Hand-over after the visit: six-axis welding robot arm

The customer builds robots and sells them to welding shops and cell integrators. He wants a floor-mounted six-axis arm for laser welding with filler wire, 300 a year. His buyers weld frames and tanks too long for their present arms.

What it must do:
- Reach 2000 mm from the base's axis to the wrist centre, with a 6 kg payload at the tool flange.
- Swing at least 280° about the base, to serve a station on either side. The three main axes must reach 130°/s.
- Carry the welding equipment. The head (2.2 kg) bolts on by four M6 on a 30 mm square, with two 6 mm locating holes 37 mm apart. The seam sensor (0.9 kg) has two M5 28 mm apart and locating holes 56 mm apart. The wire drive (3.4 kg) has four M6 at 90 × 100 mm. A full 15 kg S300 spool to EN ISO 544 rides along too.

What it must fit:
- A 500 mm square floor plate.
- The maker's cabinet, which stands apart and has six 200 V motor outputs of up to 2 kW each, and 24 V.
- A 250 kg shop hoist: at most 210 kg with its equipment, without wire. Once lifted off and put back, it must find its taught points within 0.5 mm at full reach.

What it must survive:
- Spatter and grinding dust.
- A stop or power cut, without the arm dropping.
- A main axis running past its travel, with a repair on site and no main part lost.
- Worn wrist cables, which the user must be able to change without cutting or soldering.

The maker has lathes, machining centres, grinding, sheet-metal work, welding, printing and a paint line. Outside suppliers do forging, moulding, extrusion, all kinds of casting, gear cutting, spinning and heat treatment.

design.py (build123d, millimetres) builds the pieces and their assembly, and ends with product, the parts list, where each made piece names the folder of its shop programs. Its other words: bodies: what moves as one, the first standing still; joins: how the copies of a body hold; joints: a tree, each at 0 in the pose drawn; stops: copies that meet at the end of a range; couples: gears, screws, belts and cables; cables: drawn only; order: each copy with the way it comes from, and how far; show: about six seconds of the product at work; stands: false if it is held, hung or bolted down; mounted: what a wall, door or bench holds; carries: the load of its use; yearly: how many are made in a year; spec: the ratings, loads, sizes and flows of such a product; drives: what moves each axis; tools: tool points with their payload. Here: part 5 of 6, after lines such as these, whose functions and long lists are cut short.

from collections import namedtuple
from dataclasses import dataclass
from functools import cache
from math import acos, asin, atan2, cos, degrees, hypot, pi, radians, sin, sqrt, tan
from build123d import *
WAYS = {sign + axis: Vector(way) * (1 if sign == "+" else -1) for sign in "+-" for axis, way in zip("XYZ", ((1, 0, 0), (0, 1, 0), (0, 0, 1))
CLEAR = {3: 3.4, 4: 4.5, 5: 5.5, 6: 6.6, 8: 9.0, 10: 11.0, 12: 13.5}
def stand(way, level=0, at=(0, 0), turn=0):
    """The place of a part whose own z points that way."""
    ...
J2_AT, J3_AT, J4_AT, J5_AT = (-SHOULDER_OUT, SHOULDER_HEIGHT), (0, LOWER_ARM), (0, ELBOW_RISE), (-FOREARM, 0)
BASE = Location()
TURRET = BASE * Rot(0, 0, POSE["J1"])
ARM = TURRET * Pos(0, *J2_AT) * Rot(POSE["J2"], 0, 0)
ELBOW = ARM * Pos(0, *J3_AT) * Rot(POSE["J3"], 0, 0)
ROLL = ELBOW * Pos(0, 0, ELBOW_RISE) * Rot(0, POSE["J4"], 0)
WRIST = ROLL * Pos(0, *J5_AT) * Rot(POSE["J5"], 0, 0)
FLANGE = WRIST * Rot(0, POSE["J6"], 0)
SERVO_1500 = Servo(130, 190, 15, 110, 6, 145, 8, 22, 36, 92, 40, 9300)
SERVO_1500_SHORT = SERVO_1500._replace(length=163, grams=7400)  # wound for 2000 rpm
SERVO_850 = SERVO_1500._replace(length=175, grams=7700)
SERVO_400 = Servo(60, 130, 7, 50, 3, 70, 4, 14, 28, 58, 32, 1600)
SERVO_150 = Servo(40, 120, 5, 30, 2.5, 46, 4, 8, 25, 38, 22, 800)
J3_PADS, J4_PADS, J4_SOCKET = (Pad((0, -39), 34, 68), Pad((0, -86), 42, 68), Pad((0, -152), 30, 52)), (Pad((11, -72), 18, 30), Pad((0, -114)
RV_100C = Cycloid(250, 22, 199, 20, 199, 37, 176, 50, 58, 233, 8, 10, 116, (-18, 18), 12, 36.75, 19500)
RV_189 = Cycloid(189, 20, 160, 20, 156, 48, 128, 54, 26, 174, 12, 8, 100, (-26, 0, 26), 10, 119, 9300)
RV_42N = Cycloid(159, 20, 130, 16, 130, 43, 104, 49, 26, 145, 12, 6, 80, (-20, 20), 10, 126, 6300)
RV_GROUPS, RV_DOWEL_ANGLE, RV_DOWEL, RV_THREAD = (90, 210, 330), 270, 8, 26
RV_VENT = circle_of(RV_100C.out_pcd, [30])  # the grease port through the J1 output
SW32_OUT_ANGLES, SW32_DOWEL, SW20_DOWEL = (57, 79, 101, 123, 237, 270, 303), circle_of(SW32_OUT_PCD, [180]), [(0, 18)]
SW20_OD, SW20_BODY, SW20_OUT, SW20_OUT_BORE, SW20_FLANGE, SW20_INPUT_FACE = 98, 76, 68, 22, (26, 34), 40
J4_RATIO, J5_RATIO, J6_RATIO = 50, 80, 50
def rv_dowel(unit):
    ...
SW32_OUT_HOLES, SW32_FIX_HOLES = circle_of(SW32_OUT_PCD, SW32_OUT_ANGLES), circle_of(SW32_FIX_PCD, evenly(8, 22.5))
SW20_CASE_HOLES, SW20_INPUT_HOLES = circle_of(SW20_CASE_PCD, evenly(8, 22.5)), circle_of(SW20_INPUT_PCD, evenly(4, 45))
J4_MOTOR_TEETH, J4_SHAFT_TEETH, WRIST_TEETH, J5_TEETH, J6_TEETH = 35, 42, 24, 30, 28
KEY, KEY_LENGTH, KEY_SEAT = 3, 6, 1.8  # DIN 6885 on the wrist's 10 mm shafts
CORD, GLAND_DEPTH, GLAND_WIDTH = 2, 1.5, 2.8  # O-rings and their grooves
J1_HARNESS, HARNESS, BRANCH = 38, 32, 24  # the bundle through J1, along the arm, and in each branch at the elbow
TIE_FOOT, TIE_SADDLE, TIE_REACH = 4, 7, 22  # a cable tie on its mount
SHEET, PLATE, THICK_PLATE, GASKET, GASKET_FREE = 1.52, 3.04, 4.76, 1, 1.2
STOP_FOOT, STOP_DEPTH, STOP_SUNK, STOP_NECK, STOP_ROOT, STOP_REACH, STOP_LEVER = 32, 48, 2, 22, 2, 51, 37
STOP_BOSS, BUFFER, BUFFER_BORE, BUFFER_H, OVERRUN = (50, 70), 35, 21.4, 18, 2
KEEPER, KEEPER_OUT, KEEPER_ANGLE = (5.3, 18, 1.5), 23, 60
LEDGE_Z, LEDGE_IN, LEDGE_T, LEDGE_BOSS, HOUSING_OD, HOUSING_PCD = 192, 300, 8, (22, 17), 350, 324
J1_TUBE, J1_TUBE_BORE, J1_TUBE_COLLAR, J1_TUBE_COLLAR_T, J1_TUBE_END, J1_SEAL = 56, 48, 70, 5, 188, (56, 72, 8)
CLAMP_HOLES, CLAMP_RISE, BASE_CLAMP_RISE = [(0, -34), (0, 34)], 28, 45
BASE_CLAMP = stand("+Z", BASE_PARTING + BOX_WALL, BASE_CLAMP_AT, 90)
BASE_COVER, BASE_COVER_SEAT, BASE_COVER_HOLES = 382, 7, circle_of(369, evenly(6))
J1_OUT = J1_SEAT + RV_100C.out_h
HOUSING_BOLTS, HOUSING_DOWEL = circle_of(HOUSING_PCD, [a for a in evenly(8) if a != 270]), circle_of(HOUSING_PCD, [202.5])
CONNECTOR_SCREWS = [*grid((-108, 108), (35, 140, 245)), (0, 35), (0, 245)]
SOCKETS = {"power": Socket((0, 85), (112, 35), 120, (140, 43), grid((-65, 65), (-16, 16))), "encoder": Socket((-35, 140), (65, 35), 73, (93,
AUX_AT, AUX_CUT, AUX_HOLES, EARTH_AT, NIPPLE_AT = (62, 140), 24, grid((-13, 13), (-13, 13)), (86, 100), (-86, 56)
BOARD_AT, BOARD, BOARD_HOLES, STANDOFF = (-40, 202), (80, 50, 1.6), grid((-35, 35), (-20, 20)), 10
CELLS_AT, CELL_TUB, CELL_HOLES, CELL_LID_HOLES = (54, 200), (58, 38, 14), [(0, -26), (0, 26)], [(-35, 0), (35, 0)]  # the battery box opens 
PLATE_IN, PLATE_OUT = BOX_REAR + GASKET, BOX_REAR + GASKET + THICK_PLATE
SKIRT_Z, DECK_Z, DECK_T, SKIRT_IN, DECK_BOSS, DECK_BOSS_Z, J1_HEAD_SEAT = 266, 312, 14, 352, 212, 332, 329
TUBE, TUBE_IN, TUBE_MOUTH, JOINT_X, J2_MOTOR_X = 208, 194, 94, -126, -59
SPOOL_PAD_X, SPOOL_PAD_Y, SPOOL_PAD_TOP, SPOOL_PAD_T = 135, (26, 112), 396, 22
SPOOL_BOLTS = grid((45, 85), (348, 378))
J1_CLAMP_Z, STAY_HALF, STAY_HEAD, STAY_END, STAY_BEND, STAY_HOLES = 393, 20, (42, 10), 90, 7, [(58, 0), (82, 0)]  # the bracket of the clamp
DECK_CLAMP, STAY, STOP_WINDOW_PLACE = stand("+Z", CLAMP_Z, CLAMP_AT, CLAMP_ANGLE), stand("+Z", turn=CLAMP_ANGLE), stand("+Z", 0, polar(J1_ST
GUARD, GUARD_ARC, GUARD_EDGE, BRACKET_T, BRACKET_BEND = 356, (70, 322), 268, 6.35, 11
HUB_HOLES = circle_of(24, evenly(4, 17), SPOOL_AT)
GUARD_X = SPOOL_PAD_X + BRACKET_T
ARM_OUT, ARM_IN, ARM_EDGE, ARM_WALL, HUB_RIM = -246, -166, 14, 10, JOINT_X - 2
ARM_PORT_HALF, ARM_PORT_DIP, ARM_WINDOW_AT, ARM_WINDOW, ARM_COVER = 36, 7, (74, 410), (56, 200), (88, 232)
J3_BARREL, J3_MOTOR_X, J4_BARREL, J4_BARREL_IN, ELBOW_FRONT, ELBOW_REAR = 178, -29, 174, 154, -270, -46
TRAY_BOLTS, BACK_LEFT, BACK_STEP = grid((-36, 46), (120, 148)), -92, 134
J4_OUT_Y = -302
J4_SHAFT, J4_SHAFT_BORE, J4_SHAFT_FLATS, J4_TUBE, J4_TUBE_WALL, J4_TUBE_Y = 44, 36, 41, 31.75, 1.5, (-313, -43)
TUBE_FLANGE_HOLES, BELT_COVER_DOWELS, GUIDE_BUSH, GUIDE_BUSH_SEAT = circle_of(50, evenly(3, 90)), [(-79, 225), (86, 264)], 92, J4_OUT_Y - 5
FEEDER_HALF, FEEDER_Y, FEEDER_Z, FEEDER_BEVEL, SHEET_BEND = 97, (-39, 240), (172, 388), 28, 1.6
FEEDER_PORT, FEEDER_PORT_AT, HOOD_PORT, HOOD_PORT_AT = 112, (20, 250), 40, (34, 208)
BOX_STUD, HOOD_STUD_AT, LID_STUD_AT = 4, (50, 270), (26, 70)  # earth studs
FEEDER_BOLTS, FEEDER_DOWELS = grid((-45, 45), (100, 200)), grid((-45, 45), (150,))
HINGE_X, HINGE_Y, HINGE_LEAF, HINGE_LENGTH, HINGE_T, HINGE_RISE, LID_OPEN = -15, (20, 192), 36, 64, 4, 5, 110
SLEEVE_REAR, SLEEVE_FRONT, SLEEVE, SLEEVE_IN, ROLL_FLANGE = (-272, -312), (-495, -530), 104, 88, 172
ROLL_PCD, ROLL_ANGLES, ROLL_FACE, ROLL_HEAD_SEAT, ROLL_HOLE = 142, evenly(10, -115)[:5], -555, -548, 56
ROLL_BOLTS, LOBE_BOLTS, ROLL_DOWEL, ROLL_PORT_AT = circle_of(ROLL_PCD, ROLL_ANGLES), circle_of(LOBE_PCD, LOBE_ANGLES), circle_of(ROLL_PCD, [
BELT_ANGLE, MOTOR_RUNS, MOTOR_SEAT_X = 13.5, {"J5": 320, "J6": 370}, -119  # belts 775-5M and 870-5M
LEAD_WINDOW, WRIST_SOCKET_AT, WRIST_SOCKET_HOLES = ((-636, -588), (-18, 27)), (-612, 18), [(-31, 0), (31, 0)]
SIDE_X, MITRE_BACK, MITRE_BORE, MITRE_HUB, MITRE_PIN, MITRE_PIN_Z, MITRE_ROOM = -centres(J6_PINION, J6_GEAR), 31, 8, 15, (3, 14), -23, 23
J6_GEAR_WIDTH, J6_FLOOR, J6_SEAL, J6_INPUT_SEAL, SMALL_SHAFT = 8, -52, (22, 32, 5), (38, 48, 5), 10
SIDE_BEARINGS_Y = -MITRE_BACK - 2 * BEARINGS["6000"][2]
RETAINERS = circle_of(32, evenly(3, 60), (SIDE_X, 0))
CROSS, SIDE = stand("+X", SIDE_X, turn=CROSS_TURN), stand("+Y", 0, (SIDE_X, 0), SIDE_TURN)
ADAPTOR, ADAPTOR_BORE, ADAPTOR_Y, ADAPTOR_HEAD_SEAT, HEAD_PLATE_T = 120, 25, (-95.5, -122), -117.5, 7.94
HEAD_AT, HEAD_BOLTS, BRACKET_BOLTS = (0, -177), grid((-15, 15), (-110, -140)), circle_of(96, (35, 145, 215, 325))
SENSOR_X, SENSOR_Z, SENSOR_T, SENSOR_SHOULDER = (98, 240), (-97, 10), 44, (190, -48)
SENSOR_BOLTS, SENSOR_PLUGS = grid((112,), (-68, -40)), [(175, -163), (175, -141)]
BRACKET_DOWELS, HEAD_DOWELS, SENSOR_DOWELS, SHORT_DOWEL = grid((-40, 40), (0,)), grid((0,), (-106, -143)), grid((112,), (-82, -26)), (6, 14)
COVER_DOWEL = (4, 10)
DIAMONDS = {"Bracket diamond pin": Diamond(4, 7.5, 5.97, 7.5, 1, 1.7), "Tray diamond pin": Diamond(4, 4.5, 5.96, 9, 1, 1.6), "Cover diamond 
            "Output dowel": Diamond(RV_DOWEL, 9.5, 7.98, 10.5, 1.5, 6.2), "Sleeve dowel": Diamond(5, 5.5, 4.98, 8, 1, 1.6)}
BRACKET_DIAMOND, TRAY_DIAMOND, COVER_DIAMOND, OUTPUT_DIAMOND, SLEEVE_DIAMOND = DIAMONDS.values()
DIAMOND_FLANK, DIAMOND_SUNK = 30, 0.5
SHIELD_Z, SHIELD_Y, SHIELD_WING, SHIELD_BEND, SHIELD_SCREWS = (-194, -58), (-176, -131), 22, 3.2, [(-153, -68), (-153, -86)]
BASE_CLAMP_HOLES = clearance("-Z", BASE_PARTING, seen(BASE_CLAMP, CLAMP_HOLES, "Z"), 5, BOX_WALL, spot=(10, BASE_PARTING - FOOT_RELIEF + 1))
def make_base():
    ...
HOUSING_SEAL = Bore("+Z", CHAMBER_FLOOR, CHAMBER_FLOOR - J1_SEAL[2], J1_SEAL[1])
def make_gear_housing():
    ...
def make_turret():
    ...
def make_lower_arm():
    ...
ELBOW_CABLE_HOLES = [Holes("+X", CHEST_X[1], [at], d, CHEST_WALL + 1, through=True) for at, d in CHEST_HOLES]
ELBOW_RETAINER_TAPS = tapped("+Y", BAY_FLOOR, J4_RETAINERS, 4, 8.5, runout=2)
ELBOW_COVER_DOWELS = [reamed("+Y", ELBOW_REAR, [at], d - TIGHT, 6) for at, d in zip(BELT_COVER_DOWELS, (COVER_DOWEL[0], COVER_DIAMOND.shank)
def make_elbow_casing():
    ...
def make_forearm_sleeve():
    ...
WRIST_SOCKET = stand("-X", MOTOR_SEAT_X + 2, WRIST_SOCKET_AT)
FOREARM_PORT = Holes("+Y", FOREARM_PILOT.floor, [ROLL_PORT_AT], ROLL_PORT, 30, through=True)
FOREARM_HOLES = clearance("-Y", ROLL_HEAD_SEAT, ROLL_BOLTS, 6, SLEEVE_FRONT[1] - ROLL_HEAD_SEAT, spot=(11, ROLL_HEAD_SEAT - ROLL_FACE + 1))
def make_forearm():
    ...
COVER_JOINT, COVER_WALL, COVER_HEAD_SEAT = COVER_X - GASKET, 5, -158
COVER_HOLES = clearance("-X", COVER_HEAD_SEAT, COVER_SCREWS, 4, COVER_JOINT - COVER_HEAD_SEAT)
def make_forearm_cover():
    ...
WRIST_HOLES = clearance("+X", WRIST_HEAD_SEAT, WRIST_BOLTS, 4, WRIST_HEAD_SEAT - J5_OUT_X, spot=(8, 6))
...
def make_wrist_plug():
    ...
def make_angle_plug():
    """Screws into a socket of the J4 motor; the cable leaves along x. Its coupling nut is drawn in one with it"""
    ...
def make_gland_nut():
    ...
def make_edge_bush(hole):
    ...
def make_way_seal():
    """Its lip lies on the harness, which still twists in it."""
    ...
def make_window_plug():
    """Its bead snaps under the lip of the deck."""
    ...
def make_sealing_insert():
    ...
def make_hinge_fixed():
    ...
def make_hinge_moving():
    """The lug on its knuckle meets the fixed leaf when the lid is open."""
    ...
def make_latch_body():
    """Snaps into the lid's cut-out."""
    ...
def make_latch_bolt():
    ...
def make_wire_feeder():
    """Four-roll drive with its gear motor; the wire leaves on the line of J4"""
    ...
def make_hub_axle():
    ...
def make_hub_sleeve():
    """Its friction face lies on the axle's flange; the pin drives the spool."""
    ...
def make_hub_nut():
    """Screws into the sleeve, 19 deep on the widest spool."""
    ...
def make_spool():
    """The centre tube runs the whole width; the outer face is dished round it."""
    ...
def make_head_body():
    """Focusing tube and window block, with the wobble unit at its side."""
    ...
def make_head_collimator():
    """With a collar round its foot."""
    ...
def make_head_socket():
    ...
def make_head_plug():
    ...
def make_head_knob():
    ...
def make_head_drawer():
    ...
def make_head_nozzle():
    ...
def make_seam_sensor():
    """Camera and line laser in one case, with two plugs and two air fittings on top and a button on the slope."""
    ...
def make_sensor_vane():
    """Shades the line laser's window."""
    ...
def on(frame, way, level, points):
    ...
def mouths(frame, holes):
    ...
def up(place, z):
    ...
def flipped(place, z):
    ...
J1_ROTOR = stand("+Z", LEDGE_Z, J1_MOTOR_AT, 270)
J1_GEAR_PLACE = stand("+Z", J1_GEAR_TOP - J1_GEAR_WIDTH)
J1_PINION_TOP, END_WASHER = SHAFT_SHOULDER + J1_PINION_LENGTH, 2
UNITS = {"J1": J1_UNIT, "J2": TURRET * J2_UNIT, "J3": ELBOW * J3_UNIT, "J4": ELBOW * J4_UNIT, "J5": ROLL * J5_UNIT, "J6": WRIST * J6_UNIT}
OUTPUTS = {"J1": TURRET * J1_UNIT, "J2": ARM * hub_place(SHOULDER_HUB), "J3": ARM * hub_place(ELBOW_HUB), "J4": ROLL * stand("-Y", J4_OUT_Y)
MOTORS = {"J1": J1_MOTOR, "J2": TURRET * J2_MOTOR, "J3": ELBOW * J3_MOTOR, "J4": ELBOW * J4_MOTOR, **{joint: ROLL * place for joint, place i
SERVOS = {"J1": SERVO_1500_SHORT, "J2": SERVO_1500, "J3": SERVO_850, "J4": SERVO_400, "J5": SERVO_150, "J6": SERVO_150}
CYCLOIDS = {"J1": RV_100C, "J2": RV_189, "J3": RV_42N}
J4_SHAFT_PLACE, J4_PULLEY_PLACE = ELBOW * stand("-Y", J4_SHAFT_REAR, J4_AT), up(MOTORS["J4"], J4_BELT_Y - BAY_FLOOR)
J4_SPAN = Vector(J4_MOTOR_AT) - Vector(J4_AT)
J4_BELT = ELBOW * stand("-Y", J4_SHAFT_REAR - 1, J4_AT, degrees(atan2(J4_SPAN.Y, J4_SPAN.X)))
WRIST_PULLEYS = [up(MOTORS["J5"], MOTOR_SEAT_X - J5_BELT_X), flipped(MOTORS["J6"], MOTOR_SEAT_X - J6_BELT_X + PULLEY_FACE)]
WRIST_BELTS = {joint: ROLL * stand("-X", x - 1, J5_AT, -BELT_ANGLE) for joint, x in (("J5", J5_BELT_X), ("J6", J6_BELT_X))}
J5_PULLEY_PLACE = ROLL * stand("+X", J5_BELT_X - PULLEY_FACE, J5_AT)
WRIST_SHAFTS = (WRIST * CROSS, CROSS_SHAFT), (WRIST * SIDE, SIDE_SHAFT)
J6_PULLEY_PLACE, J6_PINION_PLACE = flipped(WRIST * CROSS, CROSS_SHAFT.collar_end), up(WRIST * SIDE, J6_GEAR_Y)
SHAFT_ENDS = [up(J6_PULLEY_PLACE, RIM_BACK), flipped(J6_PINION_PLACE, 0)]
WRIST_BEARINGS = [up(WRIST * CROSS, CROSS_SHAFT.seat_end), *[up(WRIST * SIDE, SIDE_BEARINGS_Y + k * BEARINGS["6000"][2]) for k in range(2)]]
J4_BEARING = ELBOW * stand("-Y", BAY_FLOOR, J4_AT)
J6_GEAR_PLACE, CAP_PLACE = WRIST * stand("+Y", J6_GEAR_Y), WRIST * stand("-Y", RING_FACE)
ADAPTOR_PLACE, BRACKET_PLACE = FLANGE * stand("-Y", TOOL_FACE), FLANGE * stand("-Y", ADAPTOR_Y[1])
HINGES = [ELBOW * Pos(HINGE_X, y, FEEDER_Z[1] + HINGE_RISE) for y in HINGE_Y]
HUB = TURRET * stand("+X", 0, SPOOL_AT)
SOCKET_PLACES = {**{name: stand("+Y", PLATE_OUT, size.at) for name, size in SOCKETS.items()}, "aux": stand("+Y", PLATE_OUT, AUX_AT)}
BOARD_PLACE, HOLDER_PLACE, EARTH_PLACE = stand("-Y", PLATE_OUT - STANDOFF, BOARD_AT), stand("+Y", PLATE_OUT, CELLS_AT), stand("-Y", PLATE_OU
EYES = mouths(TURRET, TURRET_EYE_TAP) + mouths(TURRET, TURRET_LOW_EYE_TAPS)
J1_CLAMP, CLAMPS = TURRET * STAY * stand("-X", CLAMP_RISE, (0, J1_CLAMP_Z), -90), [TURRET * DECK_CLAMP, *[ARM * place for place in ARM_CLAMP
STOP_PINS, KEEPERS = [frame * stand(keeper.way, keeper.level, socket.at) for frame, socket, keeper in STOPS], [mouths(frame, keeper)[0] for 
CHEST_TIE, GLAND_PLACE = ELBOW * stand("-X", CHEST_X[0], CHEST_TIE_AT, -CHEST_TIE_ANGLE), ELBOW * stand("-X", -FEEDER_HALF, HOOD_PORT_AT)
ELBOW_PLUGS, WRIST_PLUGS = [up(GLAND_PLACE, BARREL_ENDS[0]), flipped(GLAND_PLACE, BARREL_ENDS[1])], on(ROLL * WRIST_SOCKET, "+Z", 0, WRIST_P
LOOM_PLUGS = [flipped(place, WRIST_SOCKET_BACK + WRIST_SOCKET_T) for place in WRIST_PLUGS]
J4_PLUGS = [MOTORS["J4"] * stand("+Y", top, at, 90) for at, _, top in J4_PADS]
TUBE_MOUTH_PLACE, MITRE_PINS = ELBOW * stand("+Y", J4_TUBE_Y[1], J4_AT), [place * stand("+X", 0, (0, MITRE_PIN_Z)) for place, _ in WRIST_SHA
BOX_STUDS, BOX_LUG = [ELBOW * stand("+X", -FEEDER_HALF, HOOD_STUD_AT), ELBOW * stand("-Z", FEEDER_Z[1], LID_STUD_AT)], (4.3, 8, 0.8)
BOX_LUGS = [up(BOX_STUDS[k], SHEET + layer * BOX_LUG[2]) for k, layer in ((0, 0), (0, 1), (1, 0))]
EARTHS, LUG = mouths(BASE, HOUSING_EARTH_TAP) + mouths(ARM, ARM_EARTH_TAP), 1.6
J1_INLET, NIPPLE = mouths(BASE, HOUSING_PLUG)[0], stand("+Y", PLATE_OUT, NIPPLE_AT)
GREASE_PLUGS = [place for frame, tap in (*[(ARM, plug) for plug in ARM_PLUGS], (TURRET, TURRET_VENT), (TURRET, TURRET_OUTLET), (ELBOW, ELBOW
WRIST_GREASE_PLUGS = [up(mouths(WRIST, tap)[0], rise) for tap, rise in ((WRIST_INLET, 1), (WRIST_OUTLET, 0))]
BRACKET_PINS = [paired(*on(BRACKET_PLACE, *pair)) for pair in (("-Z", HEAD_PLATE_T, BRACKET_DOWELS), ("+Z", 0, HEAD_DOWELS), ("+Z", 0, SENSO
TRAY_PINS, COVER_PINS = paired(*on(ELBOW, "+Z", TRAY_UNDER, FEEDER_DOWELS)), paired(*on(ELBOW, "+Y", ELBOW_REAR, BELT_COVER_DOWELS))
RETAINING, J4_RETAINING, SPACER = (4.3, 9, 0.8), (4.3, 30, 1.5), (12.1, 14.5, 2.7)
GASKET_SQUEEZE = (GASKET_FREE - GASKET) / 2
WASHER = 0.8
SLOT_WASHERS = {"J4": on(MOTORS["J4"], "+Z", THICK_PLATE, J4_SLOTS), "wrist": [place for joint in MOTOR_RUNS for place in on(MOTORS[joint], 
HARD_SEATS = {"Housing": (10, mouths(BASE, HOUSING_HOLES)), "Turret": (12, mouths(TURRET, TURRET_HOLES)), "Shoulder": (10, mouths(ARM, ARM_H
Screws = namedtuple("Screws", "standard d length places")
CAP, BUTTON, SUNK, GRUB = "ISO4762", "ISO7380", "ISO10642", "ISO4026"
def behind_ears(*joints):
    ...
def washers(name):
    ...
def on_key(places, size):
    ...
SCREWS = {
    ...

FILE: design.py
    "Sleeve screw": Screws(CAP, 5, 20, on(ROLL, "-Y", SLEEVE_REAR[1], SW32_OUT_HOLES)),
    "Forearm screw": Screws(CAP, 6, 50, on(ROLL, "+Y", SLEEVE_FRONT[0], LOBE_BOLTS)),
    "Forearm front screw": Screws(CAP, 6, 35, mouths(ROLL, FOREARM_HOLES)),
    "J5 case screw": Screws(CAP, 4, 16, on(UNITS["J5"], "-Z", -SW20_FLANGE[1], SW20_CASE_HOLES)),
    "J5 pulley screw": Screws(CAP, 3, 16, mouths(J5_PULLEY_PLACE, J5_PULLEY_HOLES)),
    "Wrist motor screw": Screws(CAP, 4, 10, behind_ears("J5", "J6")),
    "Wrist plate screw": Screws(CAP, 4, 12, [up(place, WASHER) for place in SLOT_WASHERS["wrist"]]),
    "Wrist pulley screw": on_key(WRIST_PULLEYS, WRIST_PULLEY),
    "Wrist socket screw": Screws(CAP, 4, 10, on(ROLL * WRIST_SOCKET, "+Z", WRIST_SOCKET_T, WRIST_SOCKET_HOLES)),
    "Forearm cover screw": Screws(CAP, 4, 16, mouths(ROLL, COVER_HOLES)),
    "Wrist screw": Screws(CAP, 4, 16, mouths(WRIST, WRIST_HOLES)),
    "Shaft end screw": Screws(BUTTON, 4, 10, [up(place, END_WASHER) for place in SHAFT_ENDS]),
    "Retainer screw": Screws(BUTTON, 4, 8, on(WRIST, "-Y", SIDE_BEARINGS_Y - RETAINING[2], RETAINERS)),
    "J6 gear screw": Screws(CAP, 3, 10, mouths(J6_GEAR_PLACE, J6_GEAR_HOLES)),
    "J6 case screw": Screws(CAP, 4, 16, on(UNITS["J6"], "-Z", -SW20_FLANGE[1], SW20_CASE_HOLES)),
    "J6 cap screw": Screws(CAP, 4, 25, mouths(CAP_PLACE, CAP_HOLES)),
    "Flange screw": Screws(CAP, 4, 12, mouths(OUTPUTS["J6"], FLANGE_HOLES)),
    "Adaptor screw": Screws(CAP, 4, 12, mouths(ADAPTOR_PLACE, ADAPTOR_HOLES)),
    "Bracket screw": Screws(CAP, 6, 20, on(BRACKET_PLACE, "+Z", HEAD_PLATE_T, BRACKET_BOLTS)),
    "Head screw": Screws(CAP, 6, 16, on(BRACKET_PLACE, "-Z", 0, HEAD_BOLTS)),
    "Sensor screw": Screws(CAP, 5, 16, on(BRACKET_PLACE, "-Z", 0, SENSOR_BOLTS)),
    "Shield screw": Screws(BUTTON, 4, 8, on(FLANGE, "-X", SENSOR_X[0] - PLATE, SHIELD_SCREWS)),
    "Tray screw": Screws(CAP, 6, 16, on(ELBOW, "+Y", TRAY_LEG_BACK, TRAY_BOLTS)),
    "Feeder screw": Screws(CAP, 6, 16, on(ELBOW, "-Z", TRAY_UNDER, FEEDER_BOLTS)),
    "Hood hinge screw": Screws(SUNK, 4, 8, on(ELBOW, "+Z", FEEDER_Z[1] + HINGE_T, hinge_screws(-1))),
    "Lid hinge screw": Screws(SUNK, 4, 8, on(ELBOW, "+Z", FEEDER_Z[1] + HINGE_T, hinge_screws(1))),
    "Spool bracket screw": Screws(CAP, 8, 16, on(TURRET, "+X", GUARD_X, SPOOL_BOLTS)),
    "Hub screw": Screws(CAP, 6, 20, on(TURRET, "-X", SPOOL_PAD_X, HUB_HOLES)),
    "Clamp screw": Screws(CAP, 5, 12, [screw for place in CLAMPS[:3] for screw in on(place, "+Z", CLAMP_FOOT, CLAMP_HOLES)]),
    "Tray clamp screw": Screws(CAP, 5, 10, on(CLAMPS[3], "+Z", CLAMP_FOOT, CLAMP_HOLES)),
    "J1 clamp screw": Screws(CAP, 5, 10, on(J1_CLAMP, "+Z", CLAMP_FOOT, CLAMP_HOLES)),
    "Harness bracket screw": Screws(CAP, 5, 12, on(TURRET * STAY, "+Z", DECK_BOSS_Z + THICK_PLATE, STAY_HOLES)),
    "Keeper screw": Screws(CAP, 5, 10, [up(place, KEEPER[2]) for place in KEEPERS]),
    "Base clamp screw": Screws(CAP, 5, 20, mouths(BASE, BASE_CLAMP_HOLES)),
    "Base cover screw": Screws(BUTTON, 5, 10, on(BASE, "-Z", BASE_COVER_SEAT - SHEET, BASE_COVER_HOLES)),
    "Tie screw": Screws(BUTTON, 5, 12, [up(CHEST_TIE, TIE_FOOT)]),
    "Earth screw": Screws(BUTTON, 6, 10, [up(place, LUG) for place in EARTHS]),
    "Connector plate screw": Screws(BUTTON, 5, 12, on(BASE, "+Y", PLATE_OUT, CONNECTOR_SCREWS)),
    "Socket screw": Screws(CAP, 4, 8, [place for name, size in SOCKETS.items() for place in on(SOCKET_PLACES[name], "+Z", SOCKET_T, size.holes)]),
    "Round socket screw": Screws(CAP, 3, 6, on(SOCKET_PLACES["aux"], "+Z", 3, AUX_HOLES)),
    "Board screw": Screws(BUTTON, 3, 6, on(BOARD_PLACE, "+Z", BOARD[2], BOARD_HOLES)),
    "Holder screw": Screws(BUTTON, 4, 8, on(HOLDER_PLACE, "+Z", HOLDER_FLANGE, CELL_HOLES)),
    "Cell lid screw": Screws(BUTTON, 3, 8, on(HOLDER_PLACE, "+Z", HOLDER_RIM + CELL_LID[2], CELL_LID_HOLES)),
}


def screws(name):
    return [(place, make_screw(*SCREWS[name][:3])) for place in SCREWS[name].places]


if __name__ == "__main__":
    assembly = Compound(children=[
        BASE * make_base(),  # Base-1
        up(BASE, BASE_COVER_SEAT - SHEET) * make_base_cover(),  # Base cover-1
        BASE_CLAMP * make_base_clamp(),  # Base clamp-1
        BASE * make_gear_housing(),  # J1 gear housing-1
        stand("+Z", LEDGE_Z - 11.5, HOUSING_DOWEL[0]) * make_dowel(8, 24),  # Housing dowel-1
        stand("+Z", HOUSING_SEAL.floor) * make_lip_seal(J1_SEAL),  # J1 lip seal-1
        *[place * make_grease_plug() for place in GREASE_PLUGS],  # Grease plug
        J1_INLET * make_hose_fitting(),  # Hose fitting-1
        NIPPLE * make_grease_nipple(),  # Grease nipple-1
        *[place * make_stop_pin() for place in STOP_PINS],  # Stop pin
        *[up(place, STOP_REACH - BUFFER_H) * make_ring(BUFFER_BORE, BUFFER, BUFFER_H) for place in STOP_PINS],  # Buffer
        *[place * make_ring(*KEEPER) for place in KEEPERS],  # Keeper washer
        UNITS["J1"] * make_rv_case(RV_100C),  # J1 reducer case-1
        OUTPUTS["J1"] * make_rv_output(RV_100C),  # J1 reducer output-1
        UNITS["J1"] * make_rv_hollow_input(),  # J1 reducer input-1
        up(UNITS["J1"], GLAND_Z) * make_o_ring(RV_100C.pilot - 2 * GLAND_DEPTH),  # J1 case O-ring-1
        J1_GEAR_PLACE * make_j1_centre_gear(),  # J1 centre gear-1
        MOTORS["J1"] * make_servo_case(SERVO_1500_SHORT),  # J1 motor-1
        J1_ROTOR * make_servo_rotor(SERVO_1500_SHORT),  # J1 rotor-1
        up(J1_ROTOR, SHAFT_SHOULDER) * make_j1_pinion(),  # J1 pinion-1
        up(J1_ROTOR, J1_PINION_TOP) * make_ring(CLEAR[6], 28, END_WASHER),  # J1 pinion washer-1
        *[up(MOTORS[joint], 0.8) * make_o_ring(SERVOS[joint].pilot) for joint in CYCLOIDS],  # Motor O-ring
        *[OUTPUTS[joint] * Pos(*rv_dowel(unit)[0], unit.out_h - DIAMOND_SUNK) * Rot(0, 0, RV_DOWEL_ANGLE) * make_diamond_pin(OUTPUT_DIAMOND) for joint, unit in CYCLOIDS.items()],  # Output dowel
        BASE * make_connector_plate(),  # Connector plate-1
        stand("-Y", PLATE_IN + GASKET_SQUEEZE) * make_connector_gasket(),  # Connector gasket-1
        SOCKET_PLACES["power"] * make_power_socket(),  # Power socket-1
        SOCKET_PLACES["encoder"] * make_bulkhead_socket(),  # Bulkhead socket-1
        SOCKET_PLACES["aux"] * make_round_socket(),  # Round socket-1
        EARTH_PLACE * make_earth_stud(EARTH_STUD, 15),  # Earth stud-1
        *[place * make_ring(6.4, 12, LUG) for place in (up(EARTH_PLACE, THICK_PLATE), *EARTHS)],  # Earth lug
        up(EARTH_PLACE, THICK_PLATE + LUG) * make_nut(EARTH_STUD),  # Earth nut-1
        *[place * make_standoff() for place in on(BOARD_PLACE, "+Z", -STANDOFF, BOARD_HOLES)],  # Standoff
        BOARD_PLACE * make_battery_board(),  # Battery board-1
        HOLDER_PLACE * make_cell_holder(),  # Cell holder-1
        *[HOLDER_PLACE * stand("+X", -CELL_LENGTH / 2, (side * CELL_PITCH / 2, CELL_HEIGHT)) * make_cell() for side in (1, -1)],  # Cell
        up(HOLDER_PLACE, HOLDER_RIM) * make_cell_lid(),  # Cell lid-1
        TURRET * make_turret(),  # Turret-1
        up(TURRET, J1_OUT) * make_j1_cable_tube(),  # J1 cable tube-1
        up(TURRET, J1_OUT + J1_TUBE_GROOVE_Z) * make_o_ring(J1_TUBE_ROOT),  # Tube O-ring-1
        TURRET * Pos(*RV_VENT[0], J1_OUT + GLAND_DEPTH / 2) * make_o_ring(VENT_RING),  # Vent O-ring-1
        *[place * make_eyebolt() for place in EYES],  # Eyebolt
        *[place * make_harness_clamp(HARNESS) for place in CLAMPS],  # Harness clamp
        TURRET * STAY * make_harness_bracket(),  # Harness bracket-1
        J1_CLAMP * make_harness_clamp(J1_HARNESS),  # J1 clamp-1
        up(TURRET * STOP_WINDOW_PLACE, DECK_Z) * make_window_plug(),  # Window plug-1
        up(TURRET, DECK_BOSS_Z) * make_way_seal(),  # Way seal-1
        UNITS["J2"] * make_rv_case(RV_189),  # J2 reducer case-1
        OUTPUTS["J2"] * make_rv_output(RV_189),  # J2 reducer output-1
        MOTORS["J2"] * make_rv_input(RV_189, J2_MOTOR_X),  # J2 reducer input-1
        up(UNITS["J2"], GLAND_Z) * make_o_ring(RV_189.pilot - 2 * GLAND_DEPTH),  # J2 case O-ring-1
        MOTORS["J2"] * make_servo_case(SERVO_1500),  # J2 motor-1
        MOTORS["J2"] * make_servo_rotor(SERVO_1500),  # J2 rotor-1
        TURRET * make_spool_bracket(),  # Spool bracket-1
        up(HUB, GUARD_X) * make_guard_disc(),  # Guard disc-1
        up(HUB, GUARD_X) * Rot(0, 0, GUARD_ARC[0]) * make_guard_band(),  # Guard band-1
        HUB * make_hub_axle(),  # Hub axle-1
        HUB * make_hub_sleeve(),  # Hub sleeve-1
        HUB * make_spool(),  # Spool-1
        HUB * make_hub_nut(),  # Hub nut-1
        ARM * make_lower_arm(),  # Lower arm-1
        ARM * stand("+X", ARM_OUT - PLATE, ARM_WINDOW_AT) * make_arm_cover(),  # Arm cover-1
        *[up(OUTPUTS[joint], CYCLOIDS[joint].out_h - GLAND_DEPTH / 2) * make_o_ring(FACE_RING) for joint in ("J2", "J3")],  # Output O-ring
        ELBOW * make_elbow_casing(),  # Elbow casing-1
        CHEST_TIE * make_cable_tie(BRANCH),  # Branch tie-1

        mouths(ELBOW, ELBOW_CABLE_HOLES[0])[0] * make_edge_bush(ELBOW_CABLE_HOLES[0].d),  # Lead bush-1
        UNITS["J3"] * make_rv_case(RV_42N),  # J3 reducer case-1
        OUTPUTS["J3"] * make_rv_output(RV_42N),  # J3 reducer output-1
        MOTORS["J3"] * make_rv_input(RV_42N, J3_MOTOR_X),  # J3 reducer input-1
        up(UNITS["J3"], GLAND_Z) * make_o_ring(RV_42N.pilot - 2 * GLAND_DEPTH),  # J3 case O-ring-1
        MOTORS["J3"] * make_servo_case(SERVO_850),  # J3 motor-1
        MOTORS["J3"] * make_servo_rotor(SERVO_850),  # J3 rotor-1
        UNITS["J4"] * make_sw32_case(),  # J4 reducer case-1
        OUTPUTS["J4"] * make_sw32_output(),  # J4 reducer output-1
        UNITS["J4"] * make_sw32_input(),  # J4 reducer input-1
        J4_SHAFT_PLACE * make_j4_drive_shaft(),  # J4 drive shaft-1
        J4_BEARING * make_bearing_ring("6809", "inner"),  # J4 bearing inner-1
        J4_BEARING * make_bearing_ring("6809", "outer"),  # J4 bearing outer-1
        up(J4_SHAFT_PLACE, SNAP_RING_Z) * make_ring(*SNAP_RING),  # J4 snap ring-1
        *[place * make_ring(*J4_RETAINING) for place in mouths(ELBOW, ELBOW_RETAINER_TAPS)],  # J4 retaining washer
        MOTORS["J4"] * make_servo_case(SERVO_400),  # J4 motor-1
        MOTORS["J4"] * make_servo_rotor(SERVO_400),  # J4 rotor-1
        J4_PLUGS[0] * make_angle_plug(),  # J4 power plug-1
        J4_PLUGS[1] * make_angle_plug(),  # J4 encoder plug-1
        MOTORS["J4"] * make_j4_motor_plate(),  # J4 motor plate-1
        *[place * make_ring(4.3, 9, WASHER) for place in SLOT_WASHERS["J4"]],  # J4 plate washer
        J4_PULLEY_PLACE * make_j4_motor_pulley(),  # J4 motor pulley-1
        J4_BELT * make_belt(J4_SHAFT_TEETH, J4_MOTOR_TEETH, J4_SPAN.length),  # J4 belt-1
        ELBOW * make_j4_belt_cover(),  # J4 belt cover-1
        up(COVER_PINS[0], -ELBOW_COVER_DOWELS[0].depth) * make_dowel(*COVER_DOWEL),  # Cover dowel-1
        up(COVER_PINS[1], -DIAMOND_SUNK) * make_diamond_pin(COVER_DIAMOND),  # Cover diamond pin-1
        ELBOW * TUBE_FLANGE_PLACE * make_j4_tube_flange(),  # J4 tube flange-1
        ELBOW * make_j4_bay_lid(),  # J4 bay lid-1
        ELBOW * stand("+Y", J4_TUBE_Y[0], J4_AT) * make_j4_cable_tube(),  # J4 cable tube-1
        TUBE_MOUTH_PLACE * make_edge_bush(J4_TUBE - 2 * J4_TUBE_WALL),  # Tube bush-1
        ELBOW * make_feeder_tray(),  # Feeder tray-1
        TRAY_PINS[0] * make_dowel(*SHORT_DOWEL),  # Tray dowel-1
        up(TRAY_PINS[1], THICK_PLATE) * make_diamond_pin(TRAY_DIAMOND),  # Tray diamond pin-1
        ELBOW * make_feeder_frame(),  # Feeder frame-1
        ELBOW * make_feeder_hood(),  # Feeder hood-1
        GLAND_PLACE * make_elbow_coupler(),  # Elbow coupler-1
        *[place * make_elbow_plug() for place in ELBOW_PLUGS],  # Elbow plug
        flipped(GLAND_PLACE, -SHEET) * make_gland_nut(),  # Gland nut-1
        *[place * make_earth_stud(BOX_STUD, 10) for place in BOX_STUDS],  # Box earth stud
        *[place * make_ring(*BOX_LUG) for place in BOX_LUGS],  # Box earth lug
        *[up(place, BOX_LUG[2]) * make_nut(BOX_STUD) for place in BOX_LUGS[1:]],  # Box earth nut
        ELBOW * make_wire_feeder(),  # Wire feeder-1
        ELBOW * make_feeder_lid(),  # Feeder lid-1
        *[place * make_hinge_fixed() for place in HINGES],  # Hinge fixed leaf
        *[place * make_hinge_moving() for place in HINGES],  # Hinge moving leaf
        *[place * make_clinch_nut() for place in on(ELBOW, "-Z", FEEDER_ROOF, hinge_screws(-1))],  # Hood clinch nut
        *[place * make_clinch_nut() for place in on(ELBOW, "-Z", FEEDER_ROOF, hinge_screws(1))],  # Lid clinch nut
        ELBOW * make_latch_body(),  # Latch body-1
        ELBOW * make_latch_bolt(),  # Latch bolt-1
        ROLL * make_forearm_sleeve(),  # Forearm sleeve-1
        ROLL * stand("-Y", GUIDE_BUSH_SEAT) * make_j4_guide_bush(),  # J4 guide bush-1
        ROLL * stand("+Y", J4_OUT_Y - DIAMOND_SUNK, SW32_DOWEL[0]) * make_diamond_pin(SLEEVE_DIAMOND),  # Sleeve dowel-1
        ROLL * stand("-Y", SLEEVE_FRONT[1] + 10, ROLL_DOWEL[0]) * make_dowel(6, 20),  # Forearm dowel-1
        ROLL * make_forearm(),  # Forearm-1
        mouths(ROLL, FOREARM_PORT)[0] * make_sealing_insert(),  # Cable grommet-1
        ROLL * stand("-Y", ROLL_FACE) * make_edge_bush(ROLL_HOLE),  # Mouth bush-1
        ROLL * WRIST_SOCKET * make_wrist_socket(),  # Wrist socket-1
        *[place * make_wrist_plug() for place in WRIST_PLUGS],  # Wrist plug
        *[place * make_wrist_plug() for place in LOOM_PLUGS],  # Loom plug
        ROLL * stand("+X", COVER_JOINT - GASKET_SQUEEZE) * make_forearm_gasket(),  # Forearm gasket-1
        ROLL * make_forearm_cover(),  # Forearm cover-1
        UNITS["J5"] * make_sw20_case(),  # J5 reducer case-1
        OUTPUTS["J5"] * make_sw20_output(),  # J5 reducer output-1
        UNITS["J5"] * make_sw20_input(),  # J5 reducer input-1
        J5_PULLEY_PLACE * make_j5_pulley(),  # J5 pulley-1
        J5_PULLEY_PLACE * make_bearing_ring("6801", "inner"),  # Pulley bearing inner-1
        J5_PULLEY_PLACE * make_bearing_ring("6801", "outer"),  # Pulley bearing outer-1
        J6_PULLEY_PLACE * make_j6_pulley(),  # J6 pulley-1
        flipped(J6_PULLEY_PLACE, 0) * make_ring(*SPACER),  # Bearing spacer-1
        MOTORS["J5"] * make_servo_case(SERVO_150),  # J5 motor-1
        MOTORS["J5"] * make_servo_rotor(SERVO_150),  # J5 rotor-1
        MOTORS["J6"] * make_servo_case(SERVO_150),  # J6 motor-1
        MOTORS["J6"] * make_servo_rotor(SERVO_150),  # J6 rotor-1
        *[MOTORS[joint] * make_wrist_motor_plate() for joint in MOTOR_RUNS],  # Wrist motor plate
        *[place * make_ring(4.3, 9, WASHER) for place in SLOT_WASHERS["wrist"]],  # Wrist plate washer
        *[place * make_wrist_motor_pulley() for place in WRIST_PULLEYS],  # Wrist motor pulley
        WRIST_BELTS["J5"] * make_belt(J5_TEETH, WRIST_TEETH, MOTOR_RUNS["J5"]),  # J5 belt-1
        WRIST_BELTS["J6"] * make_belt(J6_TEETH, WRIST_TEETH, MOTOR_RUNS["J6"]),  # J6 belt-1
        WRIST * make_wrist_housing(),  # Wrist housing-1
        OUTPUTS["J5"] * Pos(*SW20_DOWEL[0], -5) * make_dowel(4, 10),  # Wrist dowel-1
        *[place * make_pipe_plug() for place in WRIST_GREASE_PLUGS],  # Wrist grease plug
        WRIST * CROSS * make_cross_shaft(),  # Cross shaft-1
        WRIST * SIDE * make_side_shaft(),  # Side shaft-1
        *[place * make_mitre_gear() for place, _ in WRIST_SHAFTS],  # Mitre gear
        *[place * make_coiled_pin(*MITRE_PIN) for place in MITRE_PINS],  # Mitre pin
        *[place * Pos(SMALL_SHAFT / 2 - KEY_SEAT, 0, key_middle(size)) * make_key() for place, size in WRIST_SHAFTS],  # Key
        *[place * make_ring(4.3, 14, END_WASHER) for place in SHAFT_ENDS],  # Shaft end washer
        *[place * make_bearing_ring("6000", "inner") for place in WRIST_BEARINGS],  # Wrist bearing inner
        *[place * make_bearing_ring("6000", "outer") for place in WRIST_BEARINGS],  # Wrist bearing outer
        *[place * make_ring(*RETAINING) for place in mouths(WRIST, WRIST_RETAINER_TAPS)],  # Retaining washer
        J6_PINION_PLACE * make_j6_pinion(),  # J6 pinion-1
        J6_GEAR_PLACE * make_j6_gear(),  # J6 gear-1
        WRIST * stand("-Y", WRIST_SEAL.floor) * make_lip_seal(J6_SEAL),  # J6 lip seal-1
        CAP_PLACE * make_j6_cap(),  # J6 cap-1
        UNITS["J6"] * make_sw20_case(J6_INPUT_SEAL),  # J6 reducer case-1
        flipped(UNITS["J6"], J6_INPUT_SEAL[2] - SW20_FLANGE[1]) * make_lip_seal(J6_INPUT_SEAL),  # J6 input seal-1
        OUTPUTS["J6"] * make_sw20_output(),  # J6 reducer output-1
        UNITS["J6"] * make_sw20_input(),  # J6 reducer input-1
        OUTPUTS["J6"] * make_tool_flange(),  # Tool flange-1
        OUTPUTS["J6"] * Pos(*SW20_DOWEL[0], -5) * make_dowel(4, 20),  # Tool dowel-1
        ADAPTOR_PLACE * make_head_adaptor(),  # Head adaptor-1
        BRACKET_PLACE * make_head_bracket(),  # Head bracket-1
        *[place * make_dowel(*SHORT_DOWEL) for place, _ in BRACKET_PINS],  # Bracket dowel
        *[up(place, HEAD_PLATE_T) * make_diamond_pin(BRACKET_DIAMOND) for _, place in BRACKET_PINS],  # Bracket diamond pin
        FLANGE * make_head_body(),  # Laser head body-1
        FLANGE * make_head_collimator(),  # Laser head collimator-1
        FLANGE * make_head_socket(),  # Laser head fibre socket-1
        FLANGE * make_head_plug(),  # Laser head dust plug-1
        FLANGE * make_head_knob(),  # Laser head knob-1
        FLANGE * make_head_drawer(),  # Laser head drawer-1
        FLANGE * make_head_nozzle(),  # Laser head nozzle-1
        FLANGE * make_seam_sensor(),  # Seam sensor-1
        FLANGE * make_sensor_vane(),  # Seam sensor vane-1
        FLANGE * make_spatter_shield(),  # Spatter shield-1
        *[place * part for place, part in washers("Housing")],  # Housing washer
        *[place * part for place, part in washers("Turret")],  # Turret washer
        *[place * part for place, part in washers("Shoulder")],  # Shoulder washer
        *[place * part for place, part in washers("Elbow")],  # Elbow washer
        *[place * part for place, part in screws("Housing screw")],  # Housing screw
        *[place * part for place, part in screws("J1 case screw")],  # J1 case screw
        *[place * part for place, part in screws("J1 motor screw")],  # J1 motor screw
        *[place * part for place, part in screws("J1 gear screw")],  # J1 gear screw
        *[place * part for place, part in screws("J1 pinion screw")],  # J1 pinion screw
        *[place * part for place, part in screws("Turret screw")],  # Turret screw
        *[place * part for place, part in screws("J2 case screw")],  # J2 case screw
        *[place * part for place, part in screws("J2 motor screw")],  # J2 motor screw
        *[place * part for place, part in screws("J2 input screw")],  # J2 input screw
        *[place * part for place, part in screws("Shoulder screw")],  # Shoulder screw
        *[place * part for place, part in screws("Elbow screw")],  # Elbow screw
        *[place * part for place, part in screws("Arm cover screw")],  # Arm cover screw
        *[place * part for place, part in screws("J3 case screw")],  # J3 case screw
        *[place * part for place, part in screws("J3 motor screw")],  # J3 motor screw
        *[place * part for place, part in screws("J3 input screw")],  # J3 input screw
        *[place * part for place, part in screws("J4 case screw")],  # J4 case screw
        *[place * part for place, part in screws("J4 retainer screw")],  # J4 retainer screw
        *[place * part for place, part in screws("J4 motor screw")],  # J4 motor screw
        *[place * part for place, part in screws("J4 plate screw")],  # J4 plate screw
        *[place * part for place, part in screws("J4 pulley screw")],  # J4 pulley screw
        *[place * part for place, part in screws("Belt cover screw")],  # Belt cover screw
        *[place * part for place, part in screws("Tube flange screw")],  # Tube flange screw
        *[place * part for place, part in screws("Bay lid screw")],  # Bay lid screw
        *[place * part for place, part in screws("Sleeve screw")],  # Sleeve screw
        *[place * part for place, part in screws("Forearm screw")],  # Forearm screw
        *[place * part for place, part in screws("Forearm front screw")],  # Forearm front screw
        *[place * part for place, part in screws("J5 case screw")],  # J5 case screw
        *[place * part for place, part in screws("J5 pulley screw")],  # J5 pulley screw
        *[place * part for place, part in screws("Wrist motor screw")],  # Wrist motor screw
        *[place * part for place, part in screws("Wrist plate screw")],  # Wrist plate screw
        *[place * part for place, part in screws("Wrist pulley screw")],  # Wrist pulley screw
        *[place * part for place, part in screws("Wrist socket screw")],  # Wrist socket screw
        *[place * part for place, part in screws("Forearm cover screw")],  # Forearm cover screw
        *[place * part for place, part in screws("Wrist screw")],  # Wrist screw
        *[place * part for place, part in screws("Shaft end screw")],  # Shaft end screw
        *[place * part for place, part in screws("Retainer screw")],  # Retainer screw
        *[place * part for place, part in screws("J6 gear screw")],  # J6 gear screw
        *[place * part for place, part in screws("J6 case screw")],  # J6 case screw
        *[place * part for place, part in screws("J6 cap screw")],  # J6 cap screw
        *[place * part for place, part in screws("Flange screw")],  # Flange screw
        *[place * part for place, part in screws("Adaptor screw")],  # Adaptor screw
        *[place * part for place, part in screws("Bracket screw")],  # Bracket screw
        *[place * part for place, part in screws("Head screw")],  # Head screw
        *[place * part for place, part in screws("Sensor screw")],  # Sensor screw
        *[place * part for place, part in screws("Shield screw")],  # Shield screw
        *[place * part for place, part in screws("Tray screw")],  # Tray screw
        *[place * part for place, part in screws("Feeder screw")],  # Feeder screw
        *[place * part for place, part in screws("Hood hinge screw")],  # Hood hinge screw
        *[place * part for place, part in screws("Lid hinge screw")],  # Lid hinge screw
        *[place * part for place, part in screws("Spool bracket screw")],  # Spool bracket screw
        *[place * part for place, part in screws("Hub screw")],  # Hub screw
        *[place * part for place, part in screws("Clamp screw")],  # Clamp screw
        *[place * part for place, part in screws("Tray clamp screw")],  # Tray clamp screw
        *[place * part for place, part in screws("J1 clamp screw")],  # J1 clamp screw
        *[place * part for place, part in screws("Harness bracket screw")],  # Harness bracket screw
        *[place * part for place, part in screws("Keeper screw")],  # Keeper screw
        *[place * part for place, part in screws("Base clamp screw")],  # Base clamp screw
        *[place * part for place, part in screws("Base cover screw")],  # Base cover screw
        *[place * part for place, part in screws("Tie screw")],  # Tie screw
        *[place * part for place, part in screws("Earth screw")],  # Earth screw
        *[place * part for place, part in screws("Connector plate screw")],  # Connector plate screw
        *[place * part for place, part in screws("Socket screw")],  # Socket screw
        *[place * part for place, part in screws("Round socket screw")],  # Round socket screw
        *[place * part for place, part in screws("Board screw")],  # Board screw
        *[place * part for place, part in screws("Holder screw")],  # Holder screw
        *[place * part for place, part in screws("Cell lid screw")],  # Cell lid screw
    ])

# ---------------------------------------------------------------- the product

COPIES = {"Grease plug": len(GREASE_PLUGS), "Wrist grease plug": 2, "Earth lug": 3, "Harness clamp": len(CLAMPS), "Retaining washer": 3, "J4 retaining washer": 2, "Eyebolt": len(EYES),
          "Stop pin": 3, "Buffer": 3, "Motor O-ring": 3, "Output dowel": 3, "Standoff": 4, "Cell": 2, "Output O-ring": 2, "J4 plate washer": 4, "Hinge fixed leaf": 2,
          "Hinge moving leaf": 2, "Hood clinch nut": 4, "Lid clinch nut": 4, "Wrist motor plate": 2, "Wrist plate washer": 4, "Elbow plug": 2, "Wrist plug": len(WRIST_PLUGS),
          "Loom plug": len(LOOM_PLUGS), "Keeper washer": len(KEEPERS), "Box earth stud": 2, "Box earth lug": len(BOX_LUGS), "Box earth nut": 2,
          "Bracket dowel": len(BRACKET_PINS), "Bracket diamond pin": len(BRACKET_PINS), **{f"{name} washer": len(places) for name, (_, places) in HARD_SEATS.items()},
          **{name: len(group.places) for name, group in SCREWS.items()}}


def each(*names):
    """All copies of these pieces; a name that ends in its number stands for itself."""
    return [copy for name in names for copy in ([name] if name.split("-")[-1].isdigit() else [f"{name}-{k + 1}" for k in range(COPIES.get(name, 1))])]


def spot(frame, *at):
    return [round(c, 3) for c in (frame * Pos(*at)).position]


def aim(frame, way):
    return [round(c, 6) for c in (frame * Pos(*WAYS.get(way, way))).position - frame.position]


def made(folder, material, finish, **more):
    return {"folder": folder, "material": material, "finish": finish, **more}


def bought(name, grams, finish="steel", material="steel", holes=(), **more):
    return {"bought": name, "grams": grams, "finish": finish, "material": material, **({"threads": [thread for group in holes for thread in group.threads()]} if holes else {}), **more}


def stud(d, pitch, start, end, male=True):
    return [{"male": male, "d": d, "pitch": pitch, "from": [0, 0, start], "to": [0, 0, end]}]


BLUE, GREY, BLACK = "#3570e0 paint", "#55575a paint", "#141414 paint"
# Every casting is solution treated, quenched and aged to T6 in the foundry before it is machined, and yields at 165 MPa; the furnace is no step of its own here
CAST, ALLOY, SHEET_STEEL, PLATE_STEEL, GEAR_STEEL, SHAFT_STEEL = "aluminium A356", "aluminium 6061-T6", "steel DC01", "mild steel S235", "case-hardening steel 16MnCr5", "alloy steel 42CrMo4"
STRONG_STEEL, BUSH_PLASTIC = "structural steel S355", "acetal (POM)"
# W, N m (three times that at peak), most rpm
MOTOR_PLATES = {SERVO_1500: (1500, 9.55, 3500), SERVO_1500_SHORT: (1500, 7.16, 3500), SERVO_850: (850, 5.39, 3500), SERVO_400: (400, 1.27, 6000), SERVO_150: (150, 0.48, 6000)}
CYCLOID_TORQUES, WAVE_RATIOS = {"J1": 980, "J2": 784, "J3": 412}, {"J4": J4_RATIO, "J5": J5_RATIO, "J6": J6_RATIO}  # N m; two and a half times that at peak
HEAD_UNIT, SENSOR_UNIT, HUB_UNIT = "laser welding head with wobble unit, QBH, 2 kW", "laser seam tracking sensor 24 V 10 W", "spool hub for S300 spools to 103 wide, with friction brake"
HINGE_UNIT, LATCH_UNIT, J4_BEARING_UNIT = "torque hinge 64 x 72, 1 N m, with stop", "snap-in slide latch, sprung", "ball bearing 6809-2RS, 45 x 58 x 7"
WRIST_BEARING_UNIT, WRIST_CONNECTOR = "ball bearing 6000-2RS, 10 x 26 x 8", "feed-through connector block with four latching plugs a side, each keyed to its own socket, 6 poles, 250 V 5 A"


def drive_units():
    units = {}
    for joint, servo in SERVOS.items():
        watts, torque, rpm = MOTOR_PLATES[servo]
        name = f"AC servo motor {watts} W 200 V, {torque} N m, to {rpm} rpm, with keyed shaft, {'shaft oil seal, ' * (joint in CYCLOIDS)}24 V brake and absolute encoder ({joint})"
        units[f"{joint} motor"] = bought(name, round(0.93 * servo.grams), BLACK, "aluminium", J4_SOCKETS * (joint == "J4"))
        units[f"{joint} rotor"] = bought(name, round(0.07 * servo.grams), holes=[rotor_tap(servo)] * (servo.frame > 60))
    for joint, unit in CYCLOIDS.items():
        name = f"{'hollow ' * (joint == 'J1')}cycloidal reducer, case {unit.od}, {unit.ratio}:1, {CYCLOID_TORQUES[joint]} N m, with main bearings and lip seal"
        units[f"{joint} reducer case"] = bought(name, round(0.38 * unit.grams), "blackened steel")
        units[f"{joint} reducer output"] = bought(name, round(0.57 * unit.grams), holes=[rv_out_tap(unit)])
        units[f"{joint} reducer input"] = bought(name, round(0.05 * unit.grams), holes=[RV_INPUT_TAPS] * (joint == "J1"))
        units[f"{joint} case O-ring"] = {"bought": f"ORING {unit.pilot - 2 * GLAND_DEPTH:g}x{CORD}", "material": "rubber NBR"}
    for joint, ratio in WAVE_RATIOS.items():
        size, grams, taps = (32, 3200, ([SW32_OUT_TAPS], [])) if joint == "J4" else (20, 900, ([SW20_OUT_TAPS], [SW20_INPUT_TAPS]))
        seal = {"J4": "lip seals", "J5": "non-contact shields", "J6": "the seat for a lip seal"}[joint]
        name = f"hollow strain wave reducer, size {size}, {ratio}:1, with sealed crossed-roller bearing and {seal} on the input"
        units[f"{joint} reducer case"] = bought(name, round(0.55 * grams))
        units[f"{joint} reducer output"] = bought(name, round(0.3 * grams), holes=taps[0])
        units[f"{joint} reducer input"] = bought(name, round(0.15 * grams), holes=taps[1])
    return units


PIECES = {
    "Base": made("base", CAST, BLUE),
    "J1 gear housing": made("gear_housing", CAST, "aluminium"),
    "Turret": made("turret", CAST, BLUE),
    "Lower arm": made("lower_arm", CAST, BLUE),
    "Elbow casing": made("elbow_casing", CAST, BLUE),
    "Forearm sleeve": made("forearm_sleeve", CAST, BLUE),
    "Forearm": made("forearm", CAST, BLUE),
    "Forearm cover": made("forearm_cover", CAST, BLUE),
    "Wrist housing": made("wrist_housing", CAST, BLUE),
    "J1 pinion": made("j1_pinion", GEAR_STEEL, "steel"),
    "J1 centre gear": made("j1_centre_gear", GEAR_STEEL, "steel"),
    "J1 cable tube": made("j1_cable_tube", "steel C45", "blackened steel"),
    "Stop pin": made("stop_pin", STRONG_STEEL, "blackened steel"),
    "J4 drive shaft": made("j4_drive_shaft", ALLOY, "aluminium"),
    "J4 motor pulley": made("j4_motor_pulley", ALLOY, "aluminium"),
    "Wrist motor pulley": made("wrist_motor_pulley", ALLOY, "aluminium"),
    "J5 pulley": made("j5_pulley", ALLOY, "aluminium"),
    "J6 pulley": made("j6_pulley", ALLOY, "aluminium"),
    "Cross shaft": made("cross_shaft", SHAFT_STEEL, "steel"),
    "Side shaft": made("side_shaft", SHAFT_STEEL, "steel"),
    "J6 pinion": made("j6_pinion", GEAR_STEEL, "steel"),
    "J6 gear": made("j6_gear", GEAR_STEEL, "steel"),
    "J6 cap": made("j6_cap", ALLOY, BLUE),
    "Tool flange": made("tool_flange", "steel C45", "blackened steel"),
    "Head adaptor": made("head_adaptor", ALLOY, "aluminium"),
    "Head bracket": made("head_bracket", ALLOY, "aluminium"),
    "Spatter shield": made("spatter_shield", "copper", "copper"),
    "Arm cover": made("arm_cover", PLATE_STEEL, BLUE),
    "Base cover": made("base_cover", SHEET_STEEL, "zinc steel"),
    "Connector plate": made("connector_plate", PLATE_STEEL, "zinc steel"),
    "Connector gasket": made("connector_gasket", "rubber NBR", "black rubber"),
    "Forearm gasket": made("forearm_gasket", "rubber NBR", "black rubber"),
    "Battery board": made("battery_board", "FR4", "green"),
    "J4 motor plate": made("j4_motor_plate", PLATE_STEEL, "blackened steel"),
    "Wrist motor plate": made("wrist_motor_plate", PLATE_STEEL, "blackened steel"),
    "J4 belt cover": made("j4_belt_cover", PLATE_STEEL, BLUE),
    "J4 bay lid": made("j4_bay_lid", PLATE_STEEL, BLUE),
    "J4 cable tube": made("j4_cable_tube", PLATE_STEEL, "blackened steel"),
    "J4 tube flange": made("j4_tube_flange", ALLOY, "aluminium"),
    "J4 guide bush": made("j4_guide_bush", BUSH_PLASTIC, "white plastic"),
    "Harness bracket": made("harness_bracket", STRONG_STEEL, "zinc steel"),
    "Feeder tray": made("feeder_tray", STRONG_STEEL, BLUE),
    "Feeder frame": made("feeder_frame", SHEET_STEEL, BLUE, inside=BLACK),
    "Feeder hood": made("feeder_hood", SHEET_STEEL, BLUE),
    "Feeder lid": made("feeder_lid", SHEET_STEEL, BLUE),
    "Spool bracket": made("spool_bracket", STRONG_STEEL, GREY),
    "Guard disc": made("guard_disc", SHEET_STEEL, GREY),
    "Guard band": made("guard_band", SHEET_STEEL, GREY),
    **drive_units(),
    "Mitre gear": bought("mitre gear, module 1, 20 teeth, bore 8, hardened teeth, hub cross-drilled 3", 25),
    "Mitre pin": bought("coiled spring pin ISO 8750 3 x 14", 0.6, "blackened steel", "spring steel"),
    **{f"{joint} belt": bought(f"timing belt HTD {length}-5M-9", round(0.036 * length), "black rubber", "rubber CR") for joint, length in (("J4", 445), ("J5", 775), ("J6", 870))},
    "J4 bearing inner": bought(J4_BEARING_UNIT, 15),
    "J4 bearing outer": bought(J4_BEARING_UNIT, 25),
    "Wrist bearing inner": bought(WRIST_BEARING_UNIT, 7),
    "Wrist bearing outer": bought(WRIST_BEARING_UNIT, 12),
    **{f"Pulley bearing {ring}": {"bought": "BEARING 6801"} for ring in ("inner", "outer")},
    "J1 lip seal": bought("radial shaft seal 56 x 72 x 8", 18, "black rubber", "rubber NBR"),
    "J6 lip seal": bought("radial shaft seal 22 x 32 x 5", 4, "black rubber", "rubber NBR"),
    "J6 input seal": bought("radial shaft seal 38 x 48 x 5", 6, "black rubber", "rubber FKM"),
    "Motor O-ring": {"bought": f"ORING {SERVO_1500.pilot}x{CORD}", "material": "rubber NBR"},
    "Output O-ring": {"bought": f"ORING {FACE_RING}x{CORD}", "material": "rubber NBR"},
    "Tube O-ring": {"bought": f"ORING {J1_TUBE_ROOT:g}x{CORD}", "material": "rubber NBR"},
    "Vent O-ring": {"bought": f"ORING {VENT_RING}x{CORD}", "material": "rubber NBR"},
    "Grease plug": bought("screw plug DIN 908 M10x1 with bonded seal", 8, "zinc steel", threads=stud(10, 1, 0, -8)),
    "Wrist grease plug": bought("pipe plug DIN 906 M8x1", 2, "zinc steel", threads=stud(8, 1, 0, -8)),
    "Hose fitting": bought("straight fitting M10x1 for a 6 mm grease hose", 16, "zinc steel", threads=stud(10, 1, 0, -8)),
    "Grease nipple": bought("bulkhead grease nipple DIN 71412, M10x1, with a fitting for a 6 mm hose", 14, "zinc steel", threads=stud(10, 1, 0, -6)),
    "Buffer": bought(f"urethane buffer sleeve {BUFFER_BORE} x {BUFFER} x {BUFFER_H}, 90 Shore A", 15, "black rubber", "rubber PU"),
    "Keeper washer": bought("large washer 5.3 x 18 x 1.5", 3, "zinc steel"),
    "Window plug": bought("oval blanking plug 44 x 72", 14, "black rubber", "rubber NBR"),
    **{f"{name} washer": bought(f"hardened washer ISO 7089 M{d}, 300 HV", d // 2, "blackened steel") for name, (d, _) in HARD_SEATS.items()},
    "Eyebolt": bought("eyebolt DIN 580 M10", 110, "zinc steel", threads=stud(10, 1.5, 0, -17)),
    "Housing dowel": {"bought": "ISO2338 8x24"},
    "Forearm dowel": {"bought": "ISO2338 6x20"},
    **{name: {"bought": "ISO2338 4x10"} for name in ("Wrist dowel", "Cover dowel")},
    "Tool dowel": {"bought": "ISO2338 4x20"},
    **{name: {"bought": "ISO2338 6x14"} for name in ("Bracket dowel", "Tray dowel")},
    **{name: bought(f"diamond locating pin {pin.shank} m6 x {pin.shank_l}, head {pin.head} x {pin.head_l} with lands of {pin.land}, hardened", pin.grams) for name, pin in DIAMONDS.items()},
    "Key": bought("parallel key DIN 6885 A 3 x 3 x 6", 0.4),
    "J1 pinion washer": bought("shaft end washer 6.6 x 28 x 2", 9, "blackened steel"),
    "Shaft end washer": bought("shaft end washer 4.3 x 14 x 2", 2, "blackened steel"),
    "Retaining washer": {"bought": "ISO7089 M4"},
    "J4 retaining washer": bought("large washer 4.3 x 30 x 1.5", 8, "zinc steel"),
    "J4 snap ring": bought("snap ring SW 45, without lugs", 4, "blackened steel", "spring steel"),
    "Bearing spacer": bought("spacer ring 12.1 x 14.5 x 2.7", 1),
    "J4 plate washer": {"bought": "ISO7089 M4"},
    "Wrist plate washer": {"bought": "ISO7089 M4"},
    "Power socket": bought("heavy-duty bulkhead socket, size 24B, pin modules: 9 poles 690 V 40 A and 24 poles 250 V 10 A, earth on the frame", 380, "#8c9094 paint", "aluminium"),
    "Bulkhead socket": bought("heavy-duty bulkhead socket, size 10B, 42 female poles, 250 V 10 A", 220, "#8c9094 paint", "aluminium"),
    "Round socket": bought("round flange socket, shell 24, 19 poles, 5 A", 45, "aluminium", "aluminium"),
    "Earth stud": {"bought": "STUD M6x15"},
    "Earth lug": bought("ring terminal M6 for the earth wire", 1, "brass", "brass"),
    "Earth nut": {"bought": "ISO4032 M6"},
    "Box earth stud": {"bought": "STUD M4x10"},
    "Box earth lug": bought("toothed ring terminal M4 for the earth wire", 0.3, "brass", "brass"),
    "Box earth nut": {"bought": "ISO4032 M4"},

    "Standoff": bought(f"blind self-clinching standoff M3 x {STANDOFF}", 0.8, "zinc steel", threads=stud(3, 0.5, STANDOFF, STANDOFF - STANDOFF_THREAD, False)),
    "Cell holder": bought("panel battery box for two AA cells, with a plus lead for each and M3 inserts", 35, "black plastic", "PP", [HOLDER_TAPS]),
    "Cell lid": bought("lid of the panel battery box, with a moulded-on seal", 9, "black plastic", "PP"),
    "Cell": bought("lithium cell ER14505, size AA, 3.6 V", 18, "#5a2d82 plastic"),
    "Harness clamp": bought("two-part cable clamp 32 with rubber liner", 25, "black plastic", "PA6"),
    "J1 clamp": bought("two-part cable clamp 38 with rubber liner", 25, "black plastic", "PA6"),
    "Base clamp": bought("two-part cable clamp 38 with rubber liner, on a foot with M5 inserts", 50, "black plastic", "PA6", [BASE_CLAMP_TAPS]),
    "Way seal": bought("slit membrane grommet for a 54 mm hole and a 38 mm harness", 8, "black rubber", "rubber NBR"),
    "Branch tie": bought("cable tie 7.6 on a screw mount M5", 5, "black plastic", "PA6"),
    "Elbow coupler": bought("keyed bulkhead coupler M40x1.5, 41 poles, 250 V 5 A, and a leading earth contact bonded to its shell", 90, "aluminium", "aluminium",
                            threads=stud(HOOD_PORT, 1.5, -SHEET, -GLAND_THREAD) + [thread for end, inward in zip(BARREL_ENDS, (-1, 1)) for thread in stud(BARREL, 1.5, end, end + inward * BARREL_THREAD)]),
    "Elbow plug": bought("keyed round plug M36x1.5, 41 poles, 250 V 5 A, with a cable clamp and a leading earth contact bonded to its shell", 70, "aluminium", "aluminium", threads=stud(BARREL, 1.5, -BARREL_THREAD, 0, False)),
    "Wrist socket": bought(WRIST_CONNECTOR, 14, "black plastic", "PA6"),
    **{name: bought(WRIST_CONNECTOR, 3, "black plastic", "PA6") for name in ("Wrist plug", "Loom plug")},
    **{f"J4 {use} plug": bought(f"angled plug M12x1, {kind}", 18, "black plastic", "PA6", threads=stud(J4_SOCKET[0], 1, 0, 1 - J4_SOCKET[1]))
       for use, kind in (("power", "M-coded, 5 poles and earth, 630 V 8 A"), ("encoder", "A-coded, 8 poles, shielded"))},
